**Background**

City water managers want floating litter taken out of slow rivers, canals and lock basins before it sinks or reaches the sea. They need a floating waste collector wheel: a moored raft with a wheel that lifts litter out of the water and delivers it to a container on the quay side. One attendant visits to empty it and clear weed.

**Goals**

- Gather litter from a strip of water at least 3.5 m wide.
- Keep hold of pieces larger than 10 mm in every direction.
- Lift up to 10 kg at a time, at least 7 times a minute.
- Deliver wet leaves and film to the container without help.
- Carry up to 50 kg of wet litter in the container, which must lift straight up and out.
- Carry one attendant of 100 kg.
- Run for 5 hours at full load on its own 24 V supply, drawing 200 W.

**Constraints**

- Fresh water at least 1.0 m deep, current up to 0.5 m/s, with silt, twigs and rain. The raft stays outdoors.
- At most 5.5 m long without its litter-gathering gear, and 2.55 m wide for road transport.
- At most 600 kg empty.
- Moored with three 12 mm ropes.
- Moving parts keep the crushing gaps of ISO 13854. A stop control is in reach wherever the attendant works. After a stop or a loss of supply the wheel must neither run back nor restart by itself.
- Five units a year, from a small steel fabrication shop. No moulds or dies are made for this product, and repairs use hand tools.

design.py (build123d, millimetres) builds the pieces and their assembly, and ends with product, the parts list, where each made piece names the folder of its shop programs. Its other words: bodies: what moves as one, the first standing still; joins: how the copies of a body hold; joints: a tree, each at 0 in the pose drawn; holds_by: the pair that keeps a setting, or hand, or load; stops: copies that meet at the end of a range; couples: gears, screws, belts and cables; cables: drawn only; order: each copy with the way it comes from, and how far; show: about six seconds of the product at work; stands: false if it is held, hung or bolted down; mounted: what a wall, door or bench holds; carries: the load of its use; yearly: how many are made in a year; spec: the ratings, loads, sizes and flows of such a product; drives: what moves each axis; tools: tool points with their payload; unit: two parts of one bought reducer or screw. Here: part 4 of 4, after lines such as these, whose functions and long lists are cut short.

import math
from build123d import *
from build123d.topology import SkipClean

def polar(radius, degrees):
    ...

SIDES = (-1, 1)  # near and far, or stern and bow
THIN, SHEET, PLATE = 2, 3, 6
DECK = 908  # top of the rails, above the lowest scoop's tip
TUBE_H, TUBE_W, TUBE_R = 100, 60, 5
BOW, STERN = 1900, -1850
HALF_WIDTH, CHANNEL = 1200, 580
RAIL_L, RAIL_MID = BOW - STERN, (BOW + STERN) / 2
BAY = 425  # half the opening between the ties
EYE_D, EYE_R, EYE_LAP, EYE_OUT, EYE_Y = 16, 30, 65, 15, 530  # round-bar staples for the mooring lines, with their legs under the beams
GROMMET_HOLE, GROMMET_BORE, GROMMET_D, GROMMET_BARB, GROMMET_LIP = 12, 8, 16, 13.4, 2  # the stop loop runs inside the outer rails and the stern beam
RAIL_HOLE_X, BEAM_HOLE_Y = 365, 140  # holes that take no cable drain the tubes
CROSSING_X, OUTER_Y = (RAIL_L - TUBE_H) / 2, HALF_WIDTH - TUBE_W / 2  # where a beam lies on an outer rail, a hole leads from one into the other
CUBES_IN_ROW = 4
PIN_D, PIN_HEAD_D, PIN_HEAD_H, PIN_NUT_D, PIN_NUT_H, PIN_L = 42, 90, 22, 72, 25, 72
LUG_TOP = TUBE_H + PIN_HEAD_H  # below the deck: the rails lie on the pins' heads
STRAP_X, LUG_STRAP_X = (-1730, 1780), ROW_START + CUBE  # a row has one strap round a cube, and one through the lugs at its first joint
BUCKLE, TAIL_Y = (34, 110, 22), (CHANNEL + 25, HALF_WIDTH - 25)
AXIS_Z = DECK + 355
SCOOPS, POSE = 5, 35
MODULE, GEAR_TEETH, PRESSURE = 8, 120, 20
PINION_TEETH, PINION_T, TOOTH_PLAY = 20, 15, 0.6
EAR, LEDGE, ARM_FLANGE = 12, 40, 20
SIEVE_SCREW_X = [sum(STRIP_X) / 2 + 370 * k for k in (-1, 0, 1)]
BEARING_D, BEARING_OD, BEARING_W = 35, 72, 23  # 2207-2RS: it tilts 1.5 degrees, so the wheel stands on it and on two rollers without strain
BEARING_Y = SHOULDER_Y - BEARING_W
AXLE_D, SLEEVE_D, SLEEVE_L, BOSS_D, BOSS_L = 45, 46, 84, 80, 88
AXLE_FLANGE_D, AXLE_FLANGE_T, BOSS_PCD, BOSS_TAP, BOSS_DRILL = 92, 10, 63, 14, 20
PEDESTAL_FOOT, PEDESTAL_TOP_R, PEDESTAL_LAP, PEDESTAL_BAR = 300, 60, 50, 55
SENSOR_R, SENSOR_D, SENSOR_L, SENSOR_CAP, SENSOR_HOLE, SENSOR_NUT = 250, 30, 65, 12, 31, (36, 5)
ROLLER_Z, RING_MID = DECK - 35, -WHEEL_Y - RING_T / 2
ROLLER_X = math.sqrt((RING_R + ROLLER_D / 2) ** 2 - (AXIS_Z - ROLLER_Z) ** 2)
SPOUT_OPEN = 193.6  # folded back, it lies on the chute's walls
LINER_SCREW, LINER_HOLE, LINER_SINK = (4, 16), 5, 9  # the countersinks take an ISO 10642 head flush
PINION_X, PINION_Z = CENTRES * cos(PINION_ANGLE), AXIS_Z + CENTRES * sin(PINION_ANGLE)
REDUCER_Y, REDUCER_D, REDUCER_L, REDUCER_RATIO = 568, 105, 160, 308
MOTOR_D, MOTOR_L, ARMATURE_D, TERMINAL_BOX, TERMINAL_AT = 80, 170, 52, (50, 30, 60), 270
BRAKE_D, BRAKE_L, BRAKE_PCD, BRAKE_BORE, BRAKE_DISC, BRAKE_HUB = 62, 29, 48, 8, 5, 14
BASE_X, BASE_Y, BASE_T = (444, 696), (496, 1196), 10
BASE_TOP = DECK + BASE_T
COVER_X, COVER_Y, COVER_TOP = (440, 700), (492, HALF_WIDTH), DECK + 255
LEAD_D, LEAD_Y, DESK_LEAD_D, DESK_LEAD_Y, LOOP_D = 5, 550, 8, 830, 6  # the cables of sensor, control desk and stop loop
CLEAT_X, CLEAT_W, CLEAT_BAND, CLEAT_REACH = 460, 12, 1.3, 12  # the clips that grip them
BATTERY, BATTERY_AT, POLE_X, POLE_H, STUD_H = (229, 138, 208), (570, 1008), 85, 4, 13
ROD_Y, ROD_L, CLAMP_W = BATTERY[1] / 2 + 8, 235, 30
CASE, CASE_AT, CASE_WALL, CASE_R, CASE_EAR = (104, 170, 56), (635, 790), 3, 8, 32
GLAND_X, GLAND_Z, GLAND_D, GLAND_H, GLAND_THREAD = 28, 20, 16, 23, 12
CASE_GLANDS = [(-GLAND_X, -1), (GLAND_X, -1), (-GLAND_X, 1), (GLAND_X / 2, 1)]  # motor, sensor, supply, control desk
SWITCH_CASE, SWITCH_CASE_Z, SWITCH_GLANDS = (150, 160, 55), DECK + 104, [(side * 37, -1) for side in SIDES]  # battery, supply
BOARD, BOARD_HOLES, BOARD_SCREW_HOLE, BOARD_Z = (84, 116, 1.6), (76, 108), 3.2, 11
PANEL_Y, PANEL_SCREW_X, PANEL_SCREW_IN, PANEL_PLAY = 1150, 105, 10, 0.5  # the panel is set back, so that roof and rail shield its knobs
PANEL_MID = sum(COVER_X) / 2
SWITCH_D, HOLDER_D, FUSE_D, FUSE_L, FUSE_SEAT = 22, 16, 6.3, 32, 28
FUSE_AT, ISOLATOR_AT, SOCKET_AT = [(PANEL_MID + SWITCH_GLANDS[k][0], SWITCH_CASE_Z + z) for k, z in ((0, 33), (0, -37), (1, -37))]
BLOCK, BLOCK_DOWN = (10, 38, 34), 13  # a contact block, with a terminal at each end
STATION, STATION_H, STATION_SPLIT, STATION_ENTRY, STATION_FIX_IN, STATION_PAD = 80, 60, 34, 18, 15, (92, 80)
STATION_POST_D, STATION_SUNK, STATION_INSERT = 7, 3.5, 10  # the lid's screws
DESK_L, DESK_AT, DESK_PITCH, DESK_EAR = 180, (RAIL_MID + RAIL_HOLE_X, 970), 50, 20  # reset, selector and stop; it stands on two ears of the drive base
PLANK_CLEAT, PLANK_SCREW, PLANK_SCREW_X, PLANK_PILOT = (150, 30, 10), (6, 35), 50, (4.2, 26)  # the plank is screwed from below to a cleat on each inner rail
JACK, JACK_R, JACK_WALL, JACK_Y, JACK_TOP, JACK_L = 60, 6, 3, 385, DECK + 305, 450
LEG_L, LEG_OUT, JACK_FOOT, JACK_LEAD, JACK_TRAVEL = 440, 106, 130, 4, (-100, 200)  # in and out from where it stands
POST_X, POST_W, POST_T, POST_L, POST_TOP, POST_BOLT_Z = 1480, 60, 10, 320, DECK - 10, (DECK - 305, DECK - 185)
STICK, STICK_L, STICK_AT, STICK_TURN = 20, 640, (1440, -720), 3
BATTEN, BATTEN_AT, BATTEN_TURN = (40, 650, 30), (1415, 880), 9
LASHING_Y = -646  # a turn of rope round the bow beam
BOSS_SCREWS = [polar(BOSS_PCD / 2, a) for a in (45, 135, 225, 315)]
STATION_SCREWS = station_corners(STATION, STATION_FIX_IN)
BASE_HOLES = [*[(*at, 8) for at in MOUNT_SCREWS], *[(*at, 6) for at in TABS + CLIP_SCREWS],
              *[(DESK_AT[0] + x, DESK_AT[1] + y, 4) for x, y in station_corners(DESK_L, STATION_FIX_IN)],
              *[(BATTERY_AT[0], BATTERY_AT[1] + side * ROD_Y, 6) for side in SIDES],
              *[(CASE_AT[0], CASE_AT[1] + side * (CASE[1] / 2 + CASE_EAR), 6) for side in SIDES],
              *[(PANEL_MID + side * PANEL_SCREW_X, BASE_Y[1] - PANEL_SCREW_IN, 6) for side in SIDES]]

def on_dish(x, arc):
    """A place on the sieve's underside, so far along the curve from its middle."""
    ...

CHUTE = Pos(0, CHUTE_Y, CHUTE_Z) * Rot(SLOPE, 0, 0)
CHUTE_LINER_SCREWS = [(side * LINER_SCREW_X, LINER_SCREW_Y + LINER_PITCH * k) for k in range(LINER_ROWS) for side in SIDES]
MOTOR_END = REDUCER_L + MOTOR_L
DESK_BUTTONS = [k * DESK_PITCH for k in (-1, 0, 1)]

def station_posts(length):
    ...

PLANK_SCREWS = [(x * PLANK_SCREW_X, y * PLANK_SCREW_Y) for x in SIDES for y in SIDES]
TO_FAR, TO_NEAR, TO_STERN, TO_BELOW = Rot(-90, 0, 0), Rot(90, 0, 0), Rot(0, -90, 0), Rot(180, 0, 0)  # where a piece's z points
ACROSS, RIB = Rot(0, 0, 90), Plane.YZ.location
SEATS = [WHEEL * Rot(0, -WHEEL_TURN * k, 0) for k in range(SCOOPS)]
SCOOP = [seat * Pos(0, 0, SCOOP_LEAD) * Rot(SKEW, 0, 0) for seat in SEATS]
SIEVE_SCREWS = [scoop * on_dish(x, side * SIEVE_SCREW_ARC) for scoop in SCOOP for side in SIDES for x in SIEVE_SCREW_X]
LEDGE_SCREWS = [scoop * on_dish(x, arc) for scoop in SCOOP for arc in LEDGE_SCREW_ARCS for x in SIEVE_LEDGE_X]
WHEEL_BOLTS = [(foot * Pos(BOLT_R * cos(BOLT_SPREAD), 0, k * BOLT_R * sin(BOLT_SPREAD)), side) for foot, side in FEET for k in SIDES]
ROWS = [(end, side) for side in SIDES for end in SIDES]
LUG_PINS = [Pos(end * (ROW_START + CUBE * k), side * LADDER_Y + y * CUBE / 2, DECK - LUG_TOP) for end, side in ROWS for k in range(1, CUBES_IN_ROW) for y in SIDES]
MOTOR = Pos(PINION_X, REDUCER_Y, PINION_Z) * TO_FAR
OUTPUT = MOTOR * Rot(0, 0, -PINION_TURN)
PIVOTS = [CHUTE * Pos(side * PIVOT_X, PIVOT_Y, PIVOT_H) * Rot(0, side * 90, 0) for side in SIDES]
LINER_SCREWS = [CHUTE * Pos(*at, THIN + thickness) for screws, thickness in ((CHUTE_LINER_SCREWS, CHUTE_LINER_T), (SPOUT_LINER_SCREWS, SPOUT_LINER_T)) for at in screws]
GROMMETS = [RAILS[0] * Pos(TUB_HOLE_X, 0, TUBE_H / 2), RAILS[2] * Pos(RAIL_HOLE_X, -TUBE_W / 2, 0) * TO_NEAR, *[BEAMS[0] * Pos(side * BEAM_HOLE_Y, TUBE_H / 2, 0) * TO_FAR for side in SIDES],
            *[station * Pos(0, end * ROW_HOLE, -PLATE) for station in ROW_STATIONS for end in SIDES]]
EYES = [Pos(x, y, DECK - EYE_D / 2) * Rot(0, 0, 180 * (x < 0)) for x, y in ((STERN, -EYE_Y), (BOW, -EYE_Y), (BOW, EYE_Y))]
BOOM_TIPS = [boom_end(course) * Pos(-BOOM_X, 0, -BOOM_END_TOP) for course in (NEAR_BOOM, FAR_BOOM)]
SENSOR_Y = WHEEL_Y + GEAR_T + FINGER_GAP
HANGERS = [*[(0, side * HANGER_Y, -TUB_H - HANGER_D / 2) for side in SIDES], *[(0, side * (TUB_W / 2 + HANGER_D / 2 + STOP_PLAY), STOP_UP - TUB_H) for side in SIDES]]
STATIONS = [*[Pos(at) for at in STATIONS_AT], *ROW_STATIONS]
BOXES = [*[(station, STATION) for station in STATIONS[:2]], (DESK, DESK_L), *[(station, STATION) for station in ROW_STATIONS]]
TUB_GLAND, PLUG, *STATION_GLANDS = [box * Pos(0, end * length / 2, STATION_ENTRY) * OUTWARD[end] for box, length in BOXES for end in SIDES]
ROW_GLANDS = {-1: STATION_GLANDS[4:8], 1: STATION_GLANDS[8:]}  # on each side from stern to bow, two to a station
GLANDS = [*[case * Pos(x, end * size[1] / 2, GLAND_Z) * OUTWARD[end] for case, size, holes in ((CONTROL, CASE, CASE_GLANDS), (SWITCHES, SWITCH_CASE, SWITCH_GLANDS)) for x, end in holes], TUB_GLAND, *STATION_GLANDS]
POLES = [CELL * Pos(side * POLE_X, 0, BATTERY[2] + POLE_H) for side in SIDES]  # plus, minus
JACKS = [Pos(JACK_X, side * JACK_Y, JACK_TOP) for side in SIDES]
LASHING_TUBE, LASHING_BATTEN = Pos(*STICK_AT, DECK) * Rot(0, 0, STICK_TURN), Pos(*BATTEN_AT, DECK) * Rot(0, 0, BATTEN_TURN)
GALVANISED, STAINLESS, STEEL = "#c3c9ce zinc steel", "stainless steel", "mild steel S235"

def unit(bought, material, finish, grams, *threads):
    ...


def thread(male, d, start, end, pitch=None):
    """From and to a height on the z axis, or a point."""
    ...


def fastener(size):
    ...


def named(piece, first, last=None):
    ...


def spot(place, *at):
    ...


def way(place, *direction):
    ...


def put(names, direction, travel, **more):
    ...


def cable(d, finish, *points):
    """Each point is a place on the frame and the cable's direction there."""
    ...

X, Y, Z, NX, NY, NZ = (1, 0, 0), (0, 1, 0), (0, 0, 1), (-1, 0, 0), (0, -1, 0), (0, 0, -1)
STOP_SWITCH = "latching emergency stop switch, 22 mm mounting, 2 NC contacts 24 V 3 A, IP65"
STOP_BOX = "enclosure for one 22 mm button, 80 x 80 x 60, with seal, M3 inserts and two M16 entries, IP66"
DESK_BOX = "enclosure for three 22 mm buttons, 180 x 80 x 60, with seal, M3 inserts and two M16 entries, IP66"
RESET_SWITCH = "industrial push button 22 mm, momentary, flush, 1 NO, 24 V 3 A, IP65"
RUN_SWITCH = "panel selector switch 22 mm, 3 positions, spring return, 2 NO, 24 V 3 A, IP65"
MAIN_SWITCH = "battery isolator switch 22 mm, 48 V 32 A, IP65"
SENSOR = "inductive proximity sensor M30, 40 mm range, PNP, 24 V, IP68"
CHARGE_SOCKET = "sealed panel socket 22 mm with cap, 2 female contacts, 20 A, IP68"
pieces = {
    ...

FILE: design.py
    "Spoke sensor": unit(SENSOR, "stainless steel 303", STAINLESS, 150, thread(True, SENSOR_D, SENSOR_CAP, SENSOR_L - 5, 1.5)),
    "Sensor nut": unit("sensor nut M30 x 1.5", "stainless steel 303", STAINLESS, 15, thread(False, SENSOR_D, 0, SENSOR_NUT[1], 1.5)),
    "Stop button": unit(STOP_SWITCH, "PA6", "red plastic", 28, thread(True, SWITCH_D, -13, -3, 1.5)),
    "Stop contacts": unit(STOP_SWITCH, "PA6", "grey plastic", 28),
    **{name: unit(box, "PC", "grey plastic", grams, *[thread(False, 3, (x, y, STATION_SPLIT), (x, y, STATION_SPLIT - STATION_INSERT)) for x, y in station_posts(length)])
       for name, box, length, grams in (("Station base", STOP_BOX, STATION, 60), ("Desk base", DESK_BOX, DESK_L, 110))},
    "Station lid": unit(STOP_BOX, "PC", "yellow plastic", 50),
    "Desk lid": unit(DESK_BOX, "PC", "yellow plastic", 95),
    "Reset button": unit(RESET_SWITCH, "PA6", "blue plastic", 15, thread(True, SWITCH_D, -13, -3, 1.5)),
    "Reset contacts": unit(RESET_SWITCH, "PA6", "grey plastic", 18),
    "Selector knob": unit(RUN_SWITCH, "PA6", "black plastic", 18, thread(True, SWITCH_D, -13, -3, 1.5)),
    "Selector contacts": unit(RUN_SWITCH, "PA6", "grey plastic", 28),
    "Isolator knob": unit(MAIN_SWITCH, "PA6", "black plastic", 36, thread(True, SWITCH_D, -21, -3, 1.5)),
    "Isolator contacts": unit(MAIN_SWITCH, "PA6", "grey plastic", 110, thread(False, SWITCH_D, -13, -23, 1.5)),
    "Panel nut": unit("panel nut M22 x 1.5", "PA6", "grey plastic", 4, thread(False, SWITCH_D, 0, 6, 1.5)),
    "Charge socket": unit(CHARGE_SOCKET, "PA6", "black plastic", 18, thread(True, SWITCH_D, -14, -3, 1.5), thread(True, SWITCH_D, 3, 13, 1.5)),
    "Socket cap": unit(CHARGE_SOCKET, "PA6", "black plastic", 4, thread(False, SWITCH_D, 4, 13, 1.5)),
    # Screws in tapped holes are set with medium threadlocker; all others that carry load have lock nuts.
    **{name: fastener(size) for name, size in {
        "Wheel screw": "ISO7380 M10x30", "Button screw": "ISO7380 M6x16", "Ledge screw": "ISO7380 M6x12", "Short screw": "ISO7380 M6x10", "Cap screw": "ISO4762 M8x20", "Brake screw": "ISO4762 M3x35",
        "Short bolt": "ISO4017 M10x20", "Pinion bolt": "ISO4017 M10x25", "Boom bolt": "ISO4017 M10x35", "Axle bolt": "ISO4017 M12x30", "Roller bolt": "ISO4017 M12x180", "Station screw": "ISO4762 M4x8", "Station lid screw": "ISO4762 M3x30", "Battery rod": f"ROD M6x{ROD_L}",
        "Board screw": "TAPPING 2.9x9.5", "Lid screw": "TAPPING 3.5x16", "Plank screw": "WOOD {}x{}".format(*PLANK_SCREW), "Liner screw": "ISO10642 M{}x{}".format(*LINER_SCREW),
        "Nut M4": "ISO10511 M4", "Nut M6": "ISO7040 M6", "Nut M8": "ISO7040 M8", "Nut M10": "ISO7040 M10", "Nut M12": "ISO7040 M12", "Washer M6": "ISO7089 M6", "Washer M8": "ISO7089 M8"}.items()},
    "Large washer": unit("large washer ISO7093 M10, 30 x 2.5", "stainless steel 304", STAINLESS, 12),
    "Liner washer": unit("large washer ISO7093 M4, 12 x 1", "stainless steel 304", STAINLESS, 0.8),  # its lock nut is only run up snug, so that it slides over its slot
}

# Tapped holes
pieces["Drive base"]["threads"] = [thread(False, d, (x, y, 0), (x, y, BASE_T)) for x, y, d in BASE_HOLES]
pieces["Axle boss"]["threads"] = [thread(False, 8, (x, y, BOSS_L), (x, y, BOSS_L - BOSS_TAP)) for x, y in BOSS_SCREWS]
pieces["Station pad"]["threads"] = [thread(False, 4, (x, y, 0), (x, y, PLATE)) for x, y in STATION_SCREWS]

# These welds are MIG fillets, laid before the weldment is hot-dip galvanised.
frame_welds = [
    *[[f"Tie-{k}", rail] for k in (1, 2) for rail in ("Rail-1", "Roller rail-1")], *[[f"Tie-{k}", rail] for k in (3, 4) for rail in ("Rail-2", "Rail-3")],
    *[[beam, rail] for beam in named("Beam", 1, 2) for rail in [*named("Rail", 1, 3), "Roller rail-1"]],
    ["Mooring eye-1", "Beam-1"], ["Mooring eye-2", "Beam-2"], ["Mooring eye-3", "Beam-2"],
    *[[plate, other] for plate in named("Pedestal plate", 1, 2) for other in ("Rail-2", "Axle boss-1")],
    ["Drive base-1", "Rail-2"], ["Drive base-1", "Rail-3"], ["Nip guard-1", "Drive base-1"], ["Guard skirt-1", "Drive base-1"], ["Guard skirt-1", "Nip guard-1"], *[[boss, "Roller rail-1"] for boss in named("Roller boss", 1, 2)],
    ["Chute rest-1", "Roller rail-1"], ["Boom post-1", "Roller rail-1"], ["Boom post-2", "Rail-2"],
    *[[hanger, tie] for hanger in named("Tub hanger", 1, len(HANGERS)) for tie in named("Tie", 1, 2)],
    *[[f"Guard stay-{k}", other] for k in (1, 2) for other in ("Roller rail-1", f"Roller guard-{k}")], ["Station pad-1", "Tie-1"], ["Station pad-2", "Beam-1"],
    *[[f"Station pad-{k}", "Rail-1" if side < 0 else "Rail-3"] for k, (_, side) in enumerate(ROWS, 3)],
    *[[part, "Nip guard-1"] for part in ("Trough wall-1", "Trough floor-1")], *[[part, "Trough floor-1"] for part in (*named("Trough wall", 1, 2), "Trough stay-1")], ["Trough stay-1", "Rail-2"],
    ["Plank cleat-1", "Roller rail-1"], ["Plank cleat-2", "Rail-2"], *[[f"Roller plate-{k}", other] for k in (1, 2) for other in ("Roller rail-1", f"Roller boss-{k}")],
    ["Chute carrier-1", "Carrier sleeve-1"], ["Cover top-1", "Cover side-1"], ["Nip cheek-1", "Cover top-1"]]
scoop_welds = [pair for k in range(1, SCOOPS + 1) for pair in (
    *[[f"Cross bar-{k}", other] for other in (*named("Bar foot", 2 * k - 1, 2 * k), f"Root rib-{k}", f"Root lip-{k}")], [f"Sieve ledge-{2 * k - 1}", f"Root rib-{k}"], [f"Sieve ledge-{2 * k}", f"Tip rib-{k}"],
    *[[f"{arm}-{k}", f"{other}-{k}"] for arm in ("Near arm", "Far arm") for other in ("Cross bar", "Root rib", "Root lip", "Tip rib")])]


def frame_steps():
    return [{"put": ["Rail-1"]}, put(named("Tie", 1, 2), Y, 120), put("Roller rail-1", Y, 120), put("Beam-1", Z, 120), put("Beam-2", Z, 120),
            put("Rail-2", NZ, 150), put(named("Tie", 3, 4), Y, 120), put("Rail-3", Y, 120),
            put("Mooring eye-1", NX, 100), put(named("Mooring eye", 2, 3), X, 100), put(named("Pedestal plate", 1, 2), Z, 150), put("Axle boss-1", Y, 120), put("Drive base-1", Z, 80),
            put("Nip guard-1", Z, 80), put("Guard skirt-1", Y, 40), put(["Chute rest-1", "Boom post-1", *named("Roller boss", 1, 2)], Y, 100), put("Boom post-2", NY, 100), put(named("Tub hanger", 1, len(HANGERS)), NZ, 150),
            put(named("Guard stay", 1, 2), Y, 60), put(named("Roller guard", 1, 2), Y, 40), put(named("Station pad", 1, len(STATIONS)), Z, 80),
            put("Trough stay-1", NY, 60), put("Trough floor-1", NY, 60), put("Trough wall-2", NY, 60), put("Trough wall-1", NY, 60), put(named("Plank cleat", 1, 2), Z, 40), put(named("Roller plate", 1, 2), NY, 20)]


def row_steps(row):
    cubes, pins = CUBES_IN_ROW * row + 1, 2 * (CUBES_IN_ROW - 1)
    steps = [{"put": named("Dock cube", cubes)}, *[put(named("Dock cube", cubes + k), X, 150) for k in range(1, CUBES_IN_ROW)]]
    steps += [put(named("Lug pin", pins * row + 1, pins * row + pins), Z, 220), put(named("Lug nut", pins * row + 1, pins * row + pins), NZ, 220)]
    return [{"group": f"row {row + 1}", "steps": steps}, put(f"@row {row + 1}", NZ, 200)]


LEDGE_NUTS = named("Nut M6", 35, 34 + len(LEDGE_SCREWS))


def scoop_steps(k):
    scoop, n = SCOOP[k - 1], len(SIEVE_SCREW_X)
    steps = [{"put": [f"Cross bar-{k}"]}, put(f"Root rib-{k}", way(scoop, 1, 0, 0), 60), put(f"Near arm-{k}", way(scoop, *NY), 120), put(f"Far arm-{k}", way(scoop, *Y), 120), put(f"Tip rib-{k}", way(scoop, 1, 0, 0), 60),
             put([*named("Sieve ledge", 2 * k - 1, 2 * k), f"Root lip-{k}"], way(scoop, 0, 0, 1), 120), put(f"Bar foot-{2 * k - 1}", NY, 60), put(f"Bar foot-{2 * k}", Y, 60), put(f"Sieve-{k}", way(scoop, 0, 0, 1), 120), put(named("Edge strip", 2 * k - 1, 2 * k), way(scoop, 0, 0, 1), 60)]
    for side, first in zip(SIDES, (2 * n * (k - 1) + 1, 2 * n * (k - 1) + n + 1)):
        at = SIEVE_SCREWS[first - 1]
        steps += [put(named("Button screw", first, first + n - 1), way(at, 0, 0, 1), 40),
                  {"put": named("Nut M6", first, first + n - 1), "path": [way(at, 0, 0, -14), way(scoop, 0, -side * ARM_FLANGE, -8), way(scoop, 0, 0, -160)]}]
    each = len(LEDGE_SCREWS) // SCOOPS
    for first in range(each * (k - 1) + 1, each * k, 2):
        at = LEDGE_SCREWS[first - 1]
        steps += [put(named("Ledge screw", first, first + 1), way(at, 0, 0, 1), 40), put(LEDGE_NUTS[first - 1:first + 1], way(at, 0, 0, -1), 140)]
    return [{"group": f"scoop {k}", "steps": steps}]


def wheel_bolt_steps(k):
    near, far = (4 * k - 3, 4 * k - 2), (4 * k - 1, 4 * k)
    inward = way(SEATS[k - 1], -90, 0, 0)
    return [put(named("Wheel screw", *far), Y, 40), {"put": named("Nut M10", *far), "path": [[0, -16, 0], inward, [0, -1200, 0]]},
            put(named("Wheel screw", *near), NY, 40), {"put": named("Nut M10", *near), "path": [[0, 18, 0], inward, [0, -150, 0]]}]


def station_steps(k, box, cap, entries, switches):
    """Entries are (gland or plug, the number of its nut) at the near and the far end; switches are (head, the number of its nut, contacts)."""
    lid = [{"put": [cap]}, *[step for head, nut, contacts in switches for step in (put(head, Z, 30), put(f"Panel nut-{nut}", NZ, 40), put(contacts, NZ, 30))]]
    base = [{"put": [box]}, *[step for end, (name, nut) in zip(SIDES, entries) for step in (put(name, way(BOXES[k - 1][0], 0, end, 0), 30), {"put": [f"Gland nut-{nut}"], "path": [way(BOXES[k - 1][0], 0, -end * 14, 0), [0, 0, 40]]})]]
    return [{"group": f"station base {k}", "steps": base}, put(f"@station base {k}", Z, 60), put(named("Station screw", 4 * k - 3, 4 * k), Z, 50),
            {"group": f"station lid {k}", "steps": lid}, put(f"@station lid {k}", Z, 60), put(named("Station lid screw", 4 * k - 3, 4 * k), Z, 40)]


LINER_FIXINGS = {piece: [named(part, *numbers) for part in ("Liner screw", "Liner washer", "Nut M4")]
                 for piece, numbers in (("Chute", (1, len(CHUTE_LINER_SCREWS))), ("Spout", (len(CHUTE_LINER_SCREWS) + 1, len(LINER_SCREWS))))}


def lined(piece):
    """The chute or the spout takes its liner on the bench."""
    (screws, washers, nuts), below = LINER_FIXINGS[piece], way(CHUTE, *NZ)
    return {"group": f"lined {piece.lower()}", "steps": [{"put": [f"{piece}-1"]}, put(f"{piece} liner-1", NORMAL, 200), put(screws, NORMAL, 30), put(washers, below, 20), put(nuts, below, 20)]}


NORMAL, SCOOP_NUMBERS = way(CHUTE, 0, 0, 1), range(1, SCOOPS + 1)
order = [
    *frame_steps(), put(["Grommet-1", *named("Grommet", 5, len(GROMMETS))], Z, 20), put("Grommet-2", NY, 20), put(named("Grommet", 3, 4), NX, 20),
    *[{"put": [f"Corner grommet-{k}"], "path": [[0, 0, 20], [0, side * TUBE_W, 0]]} for k, side in enumerate(SIDES, 1)],
    put("Spoke sensor-1", NY, 90), {"put": ["Sensor nut-1"], "path": [[0, 45, 0], [-400, 0, 0]]}, put("Sensor nut-2", NY, 70),
    put(named("Roller bush", 1, 2), Y, 120), put(named("Roller", 1, 2), Y, 80), put(named("End washer", 2, 3), Y, 30), put(named("Roller bolt", 1, 2), Y, 200), put(named("Nut M12", 1, 2), NY, 40),
    *[step for k in SCOOP_NUMBERS for step in scoop_steps(k)],
    {"group": "wheel", "steps": [
        {"put": ["Hub-1"]}, put(["Bearing inner-1", "Bearing outer-1"], NY, 60), put("Circlip-1", NY, 30), put("Gear-1", Y, 90), put(named("Short bolt", 1, SCOOPS), Y, 40),
        *[step for k in SCOOP_NUMBERS for step in (put(f"@scoop {k}", way(SEATS[k - 1], 1, 0, 0), 200), *wheel_bolt_steps(k)[:2])],
        put("Ring-1", NY, 60), *[step for k in SCOOP_NUMBERS for step in wheel_bolt_steps(k)[2:]]]},
    {"group": "axle", "steps": [{"put": ["Axle-1"]}, put("Axle flange-1", Y, 30)]},
    put("@wheel", Z, 1400), put("@axle", Y, 260), put(named("Cap screw", 9, 12), Y, 40), put("Keeper-1", Z, 80), put(named("Button screw", 33, 34), Y, 30),
    {"group": "carrier", "steps": [{"put": ["Carrier sleeve-1"]}, put("Chute carrier-1", NY, 60)]}, put("@carrier", NY, 1100), put("End washer-1", NY, 40), put("Axle bolt-1", NY, 50),
    lined("Chute"), {"put": ["@lined chute"], "path": [[0, 0, 30], [0, -1680, 0]]},
    put(named("Washer M6", 1, 4), NORMAL, 30), put(named("Short screw", 1, 4), NORMAL, 40), put(["Cable clip-1", "Desk cable clip-1"], Z, 20), put(named("Short screw", 10, 11), Z, 30),
    put("Tub-1", Z, 500), lined("Spout"), put("@lined spout", NORMAL, 200), put(named("Pivot washer", 1, 2), NORMAL, 40),
    *[step for k, (inside, outside) in enumerate(((X, NX), (NX, X))) for step in (put(f"Button screw-{35 + k}", inside, 30), put(f"Pivot washer-{3 + k}", outside, 20), put(f"Nut M6-{33 + k}", outside, 20))],
    {"group": "pinion", "steps": [{"put": ["Clutch hub-1"]}, *[put(name, Y, 60) for name in ("Clutch lining-1", "Pinion-1", "Clutch lining-2", "Clutch plate-1", "Clutch nut-1")]]},
    {"group": "drive", "steps": [{"put": ["Reducer case-1", "Reducer output-1", "Motor stator-1", "Motor rotor-1"]}, put(["Brake body-1", "Brake disc-1"], Y, 40), put(named("Brake screw", 1, 3), Y, 50),
                                 put("Key-1", way(OUTPUT, 1, 0, 0), 20), put("Motor mount-1", NY, 180), put(named("Cap screw", 1, 4), NY, 70), put("@pinion", NY, 70), put("Pinion washer-1", NY, 20), put("Pinion bolt-1", NY, 35)]},
    {"put": ["@drive"], "path": [[0, 40, 0], [0, 0, 300]]}, put(named("Washer M8", 1, 4), Z, 220), put(named("Cap screw", 5, 8), Z, 240),
    {"group": "controller", "steps": [{"put": ["Control case-1"]}, put(named("Gland", 1, 2), NY, 30), put(named("Gland", 3, 4), Y, 30),
                                      {"put": named("Gland nut", 1, 2), "path": [[0, 14, 0], [0, 0, 60]]}, {"put": named("Gland nut", 3, 4), "path": [[0, -14, 0], [0, 0, 60]]},
                                      put("Control board-1", Z, 70), put(named("Board screw", 1, 4), Z, 70), put("Lid gasket-1", Z, 20), put("Control lid-1", Z, 30), put(named("Lid screw", 1, 6), Z, 30)]},
    put("@controller", Z, 250), put(named("Washer M6", 8, 9), Z, 70), put(named("Button screw", 31, 32), Z, 80),
    put("Battery-1", Z, 260), put(named("Battery rod", 1, 2), Z, 240), put("Battery clamp-1", Z, 50), put(named("Nut M6", 31, 32), Z, 40), put(named("Ring terminal", 1, 2), Z, 40), put(named("Nut M8", 1, 2), Z, 40), put(named("Pole cap", 1, 2), Z, 30),
    {"group": "switch case", "steps": [{"put": ["Switch case-1"]}, put(named("Gland", 5, 6), Z, 30), {"put": named("Gland nut", 5, 6), "path": [[0, 0, -22], [0, 60, 0]]}, put("Switch gasket-1", Y, 20)]},
    {"group": "panel", "steps": [{"put": ["Switch panel-1"]}, put(["Isolator knob-1", "Charge socket-1", "Fuse holder-1"], Y, 90),
                                 put([*named("Panel nut", 1, 2), "Holder nut-1"], NY, 50), put("Isolator contacts-1", NY, 30),
                                 put("@switch case", NY, 70), put(named("Lid screw", 7, 12), Y, 40), put("Fuse-1", Y, 70), put(["Fuse cap-1", "Socket cap-1"], Y, 50)]},
    put("@panel", Y, 110), put(named("Short screw", 8, 9), Z, 270),
    *station_steps(1, "Station base-1", "Station lid-1", [("Gland-7", 7), ("Blanking plug-1", len(GLANDS) + 1)], [("Stop button-2", 6, "Stop contacts-2")]),
    *station_steps(2, "Station base-2", "Station lid-2", [("Gland-8", 8), ("Gland-9", 9)], [("Stop button-3", 7, "Stop contacts-3")]),
    *station_steps(3, "Desk base-1", "Desk lid-1", [("Gland-10", 10), ("Gland-11", 11)],
                   [("Reset button-1", 3, "Reset contacts-1"), ("Selector knob-1", 4, "Selector contacts-1"), ("Stop button-1", 5, "Stop contacts-1")]),
    *[step for row in range(len(ROWS)) for step in station_steps(row + 4, f"Station base-{row + 3}", f"Station lid-{row + 3}", [(f"Gland-{n}", n) for n in (2 * row + 12, 2 * row + 13)],
                                                                 [(f"Stop button-{row + 4}", row + 8, f"Stop contacts-{row + 4}")])],
    {"group": "cover", "steps": [{"put": ["Cover side-1"]}, put("Cover top-1", Z, 280), put("Nip cheek-1", NX, 40), put(named("Edge trim", 1, 2), NZ, 30)]},
    put("@cover", Z, 270), put(named("Washer M6", 5, 7), Z, 20), put(named("Short screw", 5, 7), Z, 30), put("Brake lever-1", NX, 70),
    *[put([f"Jack {part}-{k}" for part in ("tube", "leg", "crank", "grip")], X, 100) for k in (1, 2)],
    put(named("U-bolt", 1, 4), X, 260), put(named("Packer", 1, 2), NX, 100), put(named("Large washer", 1, 8), NX, 40), put(named("Nut M10", 21, 28), NX, 40),
    put(["Near boom-1", "Boom connector-1", "Boom connector-3"], Y, 100), put(["Far boom-1", "Boom connector-2", "Boom connector-4"], NY, 100),
    put("Guide board-1", NZ, 220), put("Guide board-2", NZ, 220), put(named("Boom bolt", 1, 2), Y, 90), put(named("Boom bolt", 3, 4), NY, 90),
    put(named("Nut M10", 29, 30), NY, 30), put(named("Nut M10", 31, 32), Y, 30),
    *[step for row in range(len(ROWS)) for step in row_steps(row)],
    {"put": [*named("Strap", 1, len(ROWS)), *named("Lug strap", 1, len(ROWS))], "in_place": "tied"}, put(named("Strap ratchet", 1, 8), Z, 40),
    put("Plank-1", Z, 100), put(named("Plank screw", 1, len(PLANK_SCREWS)), NZ, 140), put(["Lashing tube-1", "Lashing batten-1"], Z, 40), put("Fender-1", NY, 100), {"put": ["Lanyard-1"], "in_place": "tied"},
]

wheel = ["Hub-1", "Gear-1", "Ring-1", "Circlip-1", "Bearing outer-1", *named("Short bolt", 1, SCOOPS),
         *[copy for piece in ("Cross bar", "Near arm", "Far arm", "Root rib", "Root lip", "Tip rib", "Sieve") for copy in named(piece, 1, SCOOPS)], *named("Bar foot", 1, 2 * SCOOPS), *named("Edge strip", 1, 2 * SCOOPS),
         *named("Sieve ledge", 1, 2 * SCOOPS), *named("Ledge screw", 1, len(LEDGE_SCREWS)), *LEDGE_NUTS,
         *named("Button screw", 1, len(SIEVE_SCREWS)), *named("Nut M6", 1, len(SIEVE_SCREWS)), *named("Wheel screw", 1, len(WHEEL_BOLTS)), *named("Nut M10", 1, len(WHEEL_BOLTS))]

# Supply: 24 V, 50 Ah battery -> 15 A fuse -> isolator -> 2 x 2.5 mm2 -> J1 of the control board. The charge socket (5 A, 2.5 mm2) joins after the isolator.
# Motor, 24 V, 8 A rated: reversing relays K2, K3 -> stop relay K1 -> J2 -> 4 x 1.5 mm2 -> motor -> Q2, pulsed -> shunt. Above 12 A, or when no spoke comes, the drive trips.
# Stop loop, in two channels that each pass one NC contact of every button: J4, J7 -> 8 x 0.5 mm2 -> control desk -> 4 x 0.5 mm2, PUR sheath -> far bow and far stern floats -> station behind the plank -> near stern and near bow floats -> station beside the tub.
# Channel A switches plus, 24 V, 0.5 A: buttons -> contact of K5 -> reset button, held in by K4. Channel B switches minus, 6 mA: coil of K5 -> buttons.
# Channel A is the only feed of the coils of K1 to K4 and of the brake (0.4 A: J3 -> the motor cable's other two cores -> terminal box -> brake lead -> Q1).
# So any stop button, or a loss of supply, parts the motor from the board and closes the brake without the processor, and both stay so until reset is pressed.
# A short within one channel leaves the other to stop the wheel; the processor reads both, and does not start again once they have differed. A short between them blows F1.
# Selector on the desk, 24 V, 0.5 mA -> J4: after a reset, a turn one way starts the wheel; held the other way, it backs the wheel slowly.
# Spoke sensor: 24 V, 10 mA -> J5 -> 3 x 0.34 mm2. Logic: 5 V, 20 mA from U1.
MOTOR_LEAD, SENSOR_LEAD, SUPPLY_LEAD, DESK_LEAD = [CASE_AT[0] + x for x, _ in CASE_GLANDS]
LEAD_Z, TERMINAL_Z, BOX_Z = BASE_TOP + GLAND_Z, BASE_TOP + BOARD_Z + 8, PINION_Z + MOTOR_D / 2 + 15
NEAR_END, FAR_END = [CASE_AT[1] + end * CASE[1] / 2 for end in SIDES]
NEAR_EDGE, FAR_EDGE = [CASE_AT[1] + end * (BOARD[1] / 2 - 1) for end in SIDES]
PLUS, MINUS = [spot(pole, 0, 26, 3) for pole in POLES]
BATTERY_IN, SUPPLY_OUT = [PANEL_MID + x for x, _ in SWITCH_GLANDS]
SWITCH_Y, SWITCH_TOP, HIGH_Z = spot(GLANDS[len(CASE_GLANDS)])[1], SWITCH_CASE_Z + SWITCH_CASE[1] / 2, COVER_TOP - 14
FORK, BATTERY_END, SUPPLY_END = (BATTERY_IN, SWITCH_Y - 35, HIGH_Z), *[(x, SWITCH_Y, SWITCH_TOP - GLAND_THREAD - 2) for x in (BATTERY_IN, SUPPLY_OUT)]
LOW_Z, DESK_LEAD_Z = [BASE_TOP + CLEAT_BAND + d / 2 for d in (LEAD_D, DESK_LEAD_D)]
RAIL_Z, BEAM_Z, CABLE_BEND, CORE_D, CORE_BEND = DECK - TUBE_H / 2, DECK + TUBE_W / 2, 24, 2, 7


def over_battery(x, gland_x):
    """From the control board up over the battery, and down into the switch case."""
    return [((x, FAR_EDGE, TERMINAL_Z), Y), ((x, FAR_END, LEAD_Z), Y), ((x, FAR_END + 27, LEAD_Z), Y), ((x, FAR_END + 55, LEAD_Z + 28), Z), ((x, FAR_END + 55, HIGH_Z - 28), Z), ((x, FAR_END + 83, HIGH_Z), Y),
            ((gland_x, SWITCH_Y - 32, HIGH_Z), Y), ((gland_x, SWITCH_Y, SWITCH_TOP + GLAND_H), NZ), ((gland_x, SWITCH_Y, SWITCH_TOP - GLAND_THREAD - 2), NZ)]


def entering(gland):
    return [(spot(gland, 0, 0, z), way(gland, *NZ)) for z in (GLAND_H, -GLAND_THREAD)]


def leaving(gland):
    return [(spot(gland, 0, 0, z), way(gland, *Z)) for z in (-GLAND_THREAD, GLAND_H)]


def backward(points):
    return [(at, [-v for v in to]) for at, to in points[::-1]]


def into_rail(gland, z, along):
    """Out of a row's station, down through the hole beside it, and on inside the rail toward stern or bow."""
    x, y, _ = spot(gland, 0, 0, GLAND_H + CABLE_BEND)
    return [*leaving(gland), ((x, y, DECK), NZ), ((x, y, z + 40), NZ), ((x + 40 * along, y, z), (along, 0, 0))]


def to_plank(side):
    """From the station on a stern row, inside the outer rail, up into the stern beam and inside it, to the station behind the plank."""
    x, y, inner, along = RAIL_MID - CROSSING_X, side * OUTER_Y, side * BEAM_HOLE_Y, (0, -side, 0)
    return [*into_rail(ROW_GLANDS[side][0], RAIL_Z, -1), ((x + 40, y, RAIL_Z), NX), ((x, y, RAIL_Z + 40), Z), ((x, y, BEAM_Z - CABLE_BEND), Z),
            ((x, y - side * CABLE_BEND, BEAM_Z), along), ((x, inner + side * 40, BEAM_Z), along), ((x - 40, inner, BEAM_Z), NX), ((STERN - GROMMET_LIP, inner, BEAM_Z), NX), *entering(STATION_GLANDS[side > 0])]


def core(box, length, end, y, side):
    """A core in a station, from the gland at one end to a terminal on one side of the contact block at y."""
    mouth, terminal, inward, outward = end * (length / 2 - GLAND_THREAD), side * BLOCK[1] / 2, (0, -end, 0), (side, 0, 0)
    lane, turn = terminal + side * CORE_BEND, mouth - end * CORE_BEND
    points = [((0, mouth), inward), ((side * CORE_BEND, turn), outward), ((terminal, turn), outward), ((lane, turn - end * CORE_BEND), inward), ((lane, y + end * CORE_BEND), inward), ((terminal, y), (-side, 0, 0))]
    return cable(CORE_D, "grey rubber", *[(spot(box, *at, STATION_ENTRY), way(box, *to)) for at, to in points])


def return_cores(box, length):
    """The two channels' returns pass through a station under its contact blocks."""
    mouth, low = length / 2 - GLAND_THREAD, (SHEET + STATION_H - BLOCK_DOWN - BLOCK[2]) / 2
    course = [(-mouth, STATION_ENTRY), (16 - mouth, low), (mouth - 16, low), (mouth, STATION_ENTRY)]
    return [cable(CORE_D, "grey rubber", *[(spot(box, side * CORE_D / 2, y, z), way(box, *Y)) for y, z in course]) for side in SIDES]


def round_beam(x, y, d):
    """A turn of rope round a beam."""
    w, h = TUBE_H / 2 + d / 2 + 1, TUBE_W / 2 + d / 2 + 1
    return [((x + dx, y, BEAM_Z + dz), direction) for dx, dz, direction in (
        (0, -h, X), (w - 10, -h, X), (w, 10 - h, Z), (w, h - 10, Z), (w - 10, h, NX), (10 - w, h, NX), (-w, h - 10, NZ), (-w, 10 - h, NZ), (10 - w, -h, X), (0, -h, X))]


def knot(place, width, height, d):
    """Three turns of rope over a spar that lies along x, and the bight on top of them."""
    y, z = (width + d) / 2 + 1, height + d / 2 + 1
    turns = [[((x, -y, d / 2), Z), ((x, -y, z - d / 2), Z), ((x, 0, z), Y), ((x, y, z - d / 2), NZ), ((x, y, d / 2), NZ)] for x in (-d, 0, d)]
    bight = [((-2 * d, 0, z), Z), ((-d, 0, z + 2 * d), Z), ((0, 0, z + 3 * d), X), ((d, 0, z + 2 * d), NZ), ((2 * d, 0, z), NZ)]
    return [cable(d, "#d8cdbb rope", *[(spot(place, *at), way(place, *to)) for at, to in points]) for points in (*turns, bight)]


def coil(place, radius, length):
    """Two turns of rope about z: a knot on a line, or a loose loop."""
    return [(spot(place, *polar(radius, 90 * k), length * k / 8), way(place, *polar(1, 90 * k + 90), 0)) for k in range(9)]


def bank_line(tip):
    """A bridle through the two holes of a boom's upstream connector, and the line that draws the boom out to the bank."""
    out, fork = way(tip, -1, 0, 0), spot(tip, POST_X - 350, 0, POST_BOLT_Z[1])
    return [cable(10, "#e6dccb rope", (spot(tip, POST_X, 0, POST_BOLT_Z[0]), out), (fork, way(tip, -1, 0, 0.3))),
            cable(10, "#e6dccb rope", (spot(tip, POST_X, 0, POST_BOLT_Z[1]), out), (fork, out), (spot(tip, POST_X - 600, 0, POST_BOLT_Z[1] + 60), way(tip, -1, 0, 0.3)))]


POLE_PAIR = [side * BLOCK[0] / 2 for side in SIDES]
NEAR_HOLE, FAR_HOLE = [spot(grommet) for grommet in GROMMETS[:2]]
STERN_EYE, NEAR_EYE, FAR_EYE = [spot(eye, EYE_OUT + EYE_R, 0, EYE_D / 2 + 6) for eye in EYES]
cables = [
    cable(9, "black rubber", ((MOTOR_LEAD, NEAR_EDGE, TERMINAL_Z), NY), ((MOTOR_LEAD, NEAR_END, LEAD_Z), NY), ((MOTOR_LEAD, NEAR_END - 30, LEAD_Z), NY), ((MOTOR_LEAD, NEAR_END - 75, LEAD_Z + 45), Z),
          ((MOTOR_LEAD + 20, NEAR_END, BOX_Z - 20), (0.1, 1, 0.3)), ((MOTOR_LEAD + 15, REDUCER_Y + TERMINAL_AT - 50, BOX_Z), Y), ((PINION_X + TERMINAL_BOX[0] / 2, REDUCER_Y + TERMINAL_AT, BOX_Z), NX)),
    cable(4, "black rubber", ((PINION_X, REDUCER_Y + TERMINAL_AT + TERMINAL_BOX[2] / 2, BOX_Z), Y), ((PINION_X, REDUCER_Y + MOTOR_END + 9, PINION_Z + BRAKE_D / 2), NZ)),
    cable(4, "black rubber", ((MOTOR_LEAD + 3, NEAR_END + 13, LEAD_Z), (1, 1, 0)), ((MOTOR_LEAD + 16, NEAR_EDGE, TERMINAL_Z), Y)),
    cable(LEAD_D, "grey rubber", ((SENSOR_LEAD - 6, NEAR_EDGE, TERMINAL_Z), NY), ((SENSOR_LEAD, NEAR_END, LEAD_Z), NY), ((SENSOR_LEAD, NEAR_END - 30, LEAD_Z), NY), ((SENSOR_LEAD, LEAD_Y + 45, LOW_Z), NY),
          ((MOTOR_LEAD, LEAD_Y, LOW_Z), NX), ((CLEAT_X, LEAD_Y, LOW_Z), NX), ((BAY, LEAD_Y, LOW_Z), NX), ((PEDESTAL_FOOT + 30, CHANNEL + 20, DECK + 6), (-1, 0.3, 0)), ((160, CHANNEL + 25, DECK + 10), NX),
          ((55, CHANNEL + 15, AXIS_Z - SENSOR_R - 40), (-4, 0, 3)), ((28, SENSOR_Y + SENSOR_L, AXIS_Z - SENSOR_R - 21), Y), ((14, SENSOR_Y + SENSOR_L + 17.5, AXIS_Z - SENSOR_R - 10.5), (-4, 0, 3)),
          ((0, SENSOR_Y + SENSOR_L, AXIS_Z - SENSOR_R), NY)),
    cable(8, "black rubber", *over_battery(SUPPLY_LEAD, SUPPLY_OUT)),
    # Battery lead, and the cores inside the switch case
    cable(8, "black rubber", (FORK, Y), ((BATTERY_IN, SWITCH_Y, SWITCH_TOP + GLAND_H), NZ), (BATTERY_END, NZ)),
    cable(4, "red rubber", (PLUS, Y), (FORK, Y)),
    cable(4, "black rubber", (MINUS, Y), ((MINUS[0] - 25, MINUS[1] + 24, HIGH_Z - 9), NX), ((BATTERY_IN + 25, MINUS[1] + 24, HIGH_Z - 7), NX), (FORK, Y)),
    cable(4, "red rubber", (BATTERY_END, NZ), ((FUSE_AT[0], SWITCH_Y, FUSE_AT[1] + 7), NZ)),
    cable(4, "red rubber", ((FUSE_AT[0], SWITCH_Y + 10, FUSE_AT[1] - 7), NZ), ((ISOLATOR_AT[0], SWITCH_Y, ISOLATOR_AT[1] + 22), NZ)),
    cable(4, "red rubber", (SUPPLY_END, NZ), ((ISOLATOR_AT[0] + 15, SWITCH_Y + 10, ISOLATOR_AT[1] + 22), NZ)),
    cable(4, "red rubber", ((SOCKET_AT[0] - 4, PANEL_Y - 24, SOCKET_AT[1]), NY), ((SOCKET_AT[0] - 4, SWITCH_Y - 8, SOCKET_AT[1] + 22), Z), ((PANEL_MID + 5, SWITCH_Y - 8, SWITCH_CASE_Z + 10), NX),
          ((ISOLATOR_AT[0] + 15, SWITCH_Y - 8, ISOLATOR_AT[1] + 22), NZ)),
    cable(4, "black rubber", (BATTERY_END, NZ), ((BATTERY_IN + 16, SWITCH_Y, BATTERY_END[2] - 16), X), ((SOCKET_AT[0] + 4, SWITCH_Y, SOCKET_AT[1] + 14), NZ), ((SOCKET_AT[0] + 4, PANEL_Y - 24, SOCKET_AT[1]), Y)),
    cable(4, "black rubber", (SUPPLY_END, NZ), ((SOCKET_AT[0] + 8, SWITCH_Y, SOCKET_AT[1] + 16), NZ), ((SOCKET_AT[0] + 4, PANEL_Y - 24, SOCKET_AT[1]), Y)),
    # Desk lead, stop loop, and the cores inside desk and stations
    cable(DESK_LEAD_D, "grey rubber", ((DESK_LEAD, FAR_EDGE, TERMINAL_Z), Y), ((DESK_LEAD, FAR_END, LEAD_Z), Y), ((DESK_LEAD, FAR_END + GLAND_H, LEAD_Z), Y),
          ((DESK_LEAD - CABLE_BEND, FAR_END + GLAND_H + CABLE_BEND, LEAD_Z), NX), ((BATTERY_AT[0], FAR_END + GLAND_H + CABLE_BEND, DESK_LEAD_Z), NX), ((CLEAT_X + CLEAT_W, DESK_LEAD_Y, DESK_LEAD_Z), NX),
          ((BASE_X[0], DESK_LEAD_Y, DESK_LEAD_Z), NX), ((DESK_AT[0] + 27, DESK_LEAD_Y, DESK_LEAD_Z + 5), (-1, 0, 0.3)), *entering(STATION_GLANDS[2])),
    cable(LOOP_D, "grey rubber", *leaving(STATION_GLANDS[3]), ((FAR_HOLE[0], FAR_HOLE[1] - 28, BASE_TOP + STATION_ENTRY - CABLE_BEND), NZ), ((FAR_HOLE[0], FAR_HOLE[1] - 28, RAIL_Z + 28), NZ), (FAR_HOLE, Y),
          ((FAR_HOLE[0] + TUBE_W / 2, OUTER_Y, RAIL_Z), X), *backward(into_rail(ROW_GLANDS[1][2], RAIL_Z, -1))),
    cable(LOOP_D, "grey rubber", *leaving(TUB_GLAND), ((NEAR_HOLE[0], NEAR_HOLE[1] + CABLE_BEND, DECK + CABLE_BEND), NY), (NEAR_HOLE, NZ), ((NEAR_HOLE[0], NEAR_HOLE[1], RAIL_Z + 40), NZ),
          ((NEAR_HOLE[0] + 40, NEAR_HOLE[1], RAIL_Z), X), *backward(into_rail(ROW_GLANDS[-1][2], RAIL_Z, -1))),
    *[cable(LOOP_D, "grey rubber", *into_rail(ROW_GLANDS[side][3], RAIL_Z - 30, -1), *backward(into_rail(ROW_GLANDS[side][1], RAIL_Z - 30, 1))) for side in SIDES],  # from bow row to stern row, under the other cable
    *[cable(LOOP_D, "grey rubber", *to_plank(side)) for side in SIDES],
    *[core(*BOXES[0], -1, y, side) for y in POLE_PAIR for side in SIDES],
    *[core(*BOXES[k], end, stop + y, end) for k, stop in ((1, 0), (2, DESK_BUTTONS[2]), *[(row + 3, 0) for row in range(len(ROWS))]) for y in POLE_PAIR for end in SIDES],
    *[core(*BOXES[2], -1, y, side) for y in (DESK_BUTTONS[0], *POLE_PAIR) for side in SIDES],
    *[line for box in BOXES[1:] for line in return_cores(*box)],
    cable(12, "#e6dccb rope", (NEAR_EYE, (1, -0.6, 0.1)), ((2370, -820, DECK + 12), (1, -0.7, -0.1)), ((2650, -1340, DECK - 210), (0.4, -1, -0.3))),
    cable(12, "#e6dccb rope", (FAR_EYE, (1, 0.8, 0.1)), ((2400, 960, DECK + 14), (1, 0.7, 0)), ((3170, 1440, DECK + 50), (1, 0.6, 0.15)), ((4550, 2510, DECK + 600), (1, 0.8, 0.6))),
    cable(12, "#e8c828 rope", (STERN_EYE, (-1, -0.2, 0.1)), ((-2800, -740, DECK + 50), (-1, -0.2, 0))),
    *[line for tip in BOOM_TIPS for line in bank_line(tip)],
    cable(12, "#d8cdbb rope", ((1400, -700, DECK + 28), NY), ((1395, -760, DECK + 24), (0, -1, -0.2)), ((1385, -1130, DECK + 10), NY), ((1385, -HALF_WIDTH + 20, DECK + 12), NY), ((1385, -HALF_WIDTH - 18, DECK - 25), NZ),
          ((1385, -HALF_WIDTH - 12, DECK - TUBE_H), NZ), ((1385, -1150, DECK - 230), (0, 0.4, -1))),
    cable(6, "#1f78d0 rope", ((345, -1125, DECK + 45), NY), ((345, -HALF_WIDTH + 10, DECK + 16), (0, -1, -0.6)), ((345, -HALF_WIDTH - 8, DECK - 15), NZ),
          ((345, -HALF_WIDTH - 8, DECK - TUBE_H + 10), NZ), ((345, -HALF_WIDTH + 10, DECK - TUBE_H - 9), Y), ((345, -HALF_WIDTH + TUBE_W, DECK - TUBE_H - 6), Y)),
    cable(6, "#1f78d0 rope", *coil(Pos(345, -1158, DECK + 36) * Rot(20, 0, 0), 28, 12)),
    cable(12, "#e8c828 rope", *coil(Pos(STERN_EYE) * Pos(-50, -10, 5) * TO_STERN, 13, 26)),
    *knot(LASHING_TUBE * Pos(-40, 0, 0), STICK, STICK, 12), *knot(LASHING_BATTEN * ACROSS, BATTEN[0], BATTEN[2], 12),
    # The straps' tails are led along the cubes, under the lug pins
    *[cable(5, "#1650c8 fabric", *[((x, y, DECK - LUG_TOP - PIN_L - 10), X) for x in ends]) for y, ends in
      ((-TAIL_Y[1], (STRAP_X[0], -LUG_STRAP_X)), (-TAIL_Y[1], (LUG_STRAP_X, STRAP_X[1])), (TAIL_Y[0], (LUG_STRAP_X, STRAP_X[1])))],
    cable(6, "#1f78d0 rope", *round_beam(BOW - TUBE_H / 2, LASHING_Y, 6)),
    *[cable(12, "#e6dccb rope", *round_beam(BOW - TUBE_H / 2, side * EYE_Y, 12)) for side in SIDES],
    cable(12, "#e8c828 rope", *round_beam(STERN + TUBE_H / 2, -EYE_Y, 12)),
]

product = {
    "name": "Floating scoop-wheel litter collector",
    "yearly": 5,
    "pieces": pieces,
    "bodies": {"frame": [], "wheel": wheel, "rotor": ["Motor rotor-1", "Brake disc-1"], "spout": ["Spout-1", "Spout liner-1", *[copy for kind in LINER_FIXINGS["Spout"] for copy in kind]],
               "pinion": ["Pinion-1", "Clutch hub-1", *named("Clutch lining", 1, 2), "Clutch plate-1", "Clutch nut-1", "Key-1", "Reducer output-1", "Pinion washer-1", "Pinion bolt-1"],
               "stern roller": ["Roller-1"], "bow roller": ["Roller-2"],
               **{f"{side} crank": [f"Jack crank-{k}", f"Jack grip-{k}"] for k, side in enumerate(("near", "far"), 1)}, "near leg": ["Jack leg-1"], "far leg": ["Jack leg-2"]},
    "joins": [*[[a, b, "weld"] for a, b in frame_welds + scoop_welds],
              ["Axle flange-1", "Axle-1", "weld"],  # TIG, on the outer face
              ["Bearing outer-1", "Hub-1", "press"],
              *[[f"Pole cap-{k}", f"Nut M8-{k}", "press"] for k in (1, 2)],
              *[[trim, "Cover top-1", "glue"] for trim in named("Edge trim", 1, 2)],
              *[[f"{strap}-{k}", rail, "tie"] for strap in ("Strap", "Lug strap") for k, (_, side) in enumerate(ROWS, 1) for rail in (("Rail-1", "Roller rail-1") if side < 0 else ("Rail-2", "Rail-3"))],
              *[[f"Strap-{k}", f"Dock cube-{cube}", "tie"] for k, cube in enumerate((2, 7, 10, 15), 1)],
              *[[f"Lug strap-{k}", pin, "tie"] for k, first in enumerate(range(1, len(LUG_PINS), len(LUG_PINS) // len(ROWS)), 1) for pin in named("Lug pin", first, first + 1)],
              *[["Tub-1", hanger, "rests"] for hanger in named("Tub hanger", 1, 2)],
              ["Lashing tube-1", "Dock cube-6", "rests"], ["Lashing tube-1", "Dock cube-7", "rests"], ["Lashing batten-1", "Rail-2", "rests"], ["Lashing batten-1", "Rail-3", "rests"],  # both are lashed down with rope
              ["Lanyard-1", "Rail-1", "tie"], ["Lanyard-1", "Fender-1", "tie"]],
    "joints": [
        {"name": "wheel", "type": "hinge", "on": "frame", "moves": "wheel", "at": [0, BEARING_Y + BEARING_W / 2, AXIS_Z], "axis": list(NY)},
        {"name": "spout", "type": "hinge", "on": "frame", "moves": "spout", "at": spot(PIVOTS[0]), "axis": list(NX), "range": [0, SPOUT_OPEN], "holds_by": "hand"},
        {"name": "pinion", "type": "hinge", "on": "frame", "moves": "pinion", "at": spot(MOTOR, 0, 0, 20), "axis": list(NY)},
        {"name": "rotor", "type": "hinge", "on": "frame", "moves": "rotor", "at": spot(MOTOR, 0, 0, REDUCER_L), "axis": list(NY)},
        *[{"name": name, "type": "hinge", "on": "frame", "moves": name, "at": [side * ROLLER_X, RING_MID, ROLLER_Z], "axis": list(NY)} for name, side in zip(("stern roller", "bow roller"), SIDES)],
        *[joint for k, (side, jack) in enumerate(zip(("near", "far"), JACKS), 1) for joint in (
            {"name": f"{side} crank", "type": "hinge", "on": "frame", "moves": f"{side} crank", "at": spot(jack), "axis": list(Z), "range": [360 * end / JACK_LEAD for end in JACK_TRAVEL],
             "holds_by": [f"Jack crank-{k}", f"Jack leg-{k}"]},
            {"name": f"{side} leg", "type": "slide", "on": "frame", "moves": f"{side} leg", "at": spot(jack, 0, 0, -JACK_L / 2), "axis": list(NZ), "range": list(JACK_TRAVEL)})]],
    "stops": [{"joint": "spout", "at": 0, "between": ["Spout-1", "Chute rest-1"]}, {"joint": "spout", "at": SPOUT_OPEN, "between": ["Spout-1", "Chute-1"]},
              *[{"joint": f"{side} leg", "at": end, "between": [f"Jack leg-{k}", f"Jack crank-{k}"]} for k, side in enumerate(("near", "far"), 1) for end in JACK_TRAVEL]],
    "couples": [
        {"follows": "pinion", "drive": "wheel", "ratio": -GEAR_TEETH / PINION_TEETH, "between": ["Pinion-1", "Gear-1"]},
        {"follows": "rotor", "drive": "pinion", "ratio": REDUCER_RATIO, "between": ["Motor rotor-1", "Reducer output-1"], "unit": True},
        *[{"follows": name, "drive": "wheel", "between": [f"Roller-{k}", "Ring-1"], "friction": True} for k, name in enumerate(("stern roller", "bow roller"), 1)],
        *[{"follows": f"{side} leg", "drive": f"{side} crank", "ratio": JACK_LEAD / 360, "between": [f"Jack leg-{k}", f"Jack crank-{k}"], "unit": True} for k, side in enumerate(("near", "far"), 1)]],
    # 0.5 N m x 308 x 0.7 x 6 x 0.93 = 600 N m rated; the 12 A trip gives 900 N m; 3000 rpm / 1848 = 1.6 rpm
    # The reducer gives 162 N m at the trip; the clutch slips at 175, under the reducer's 195, whatever motor or brake does.
    "drives": [{"joint": "wheel", "by": ["Motor stator-1", "Motor rotor-1"], "rated": 600, "peak": 900, "speed": 9.7, "brake": True}],
    "tools": [{"on": "Sieve-5", "at": spot(SCOOP[4] * on_dish(1200, 0)), "payload_kg": 10}],
    "cables": cables,
    "order": order,
    "show": [{"move": {"wheel": 216}, "seconds": 6, "steady": True}],
    "stands": False,
    "mounted": named("Dock cube", 1, len(ROWS) * CUBES_IN_ROW),
    "carries": [{"on": ["Tub-1"], "newtons": 500}, {"on": ["Plank-1"], "newtons": 1000}],
    "spec": {"grams": 472000, "volts": 24, "watts": 200},
}
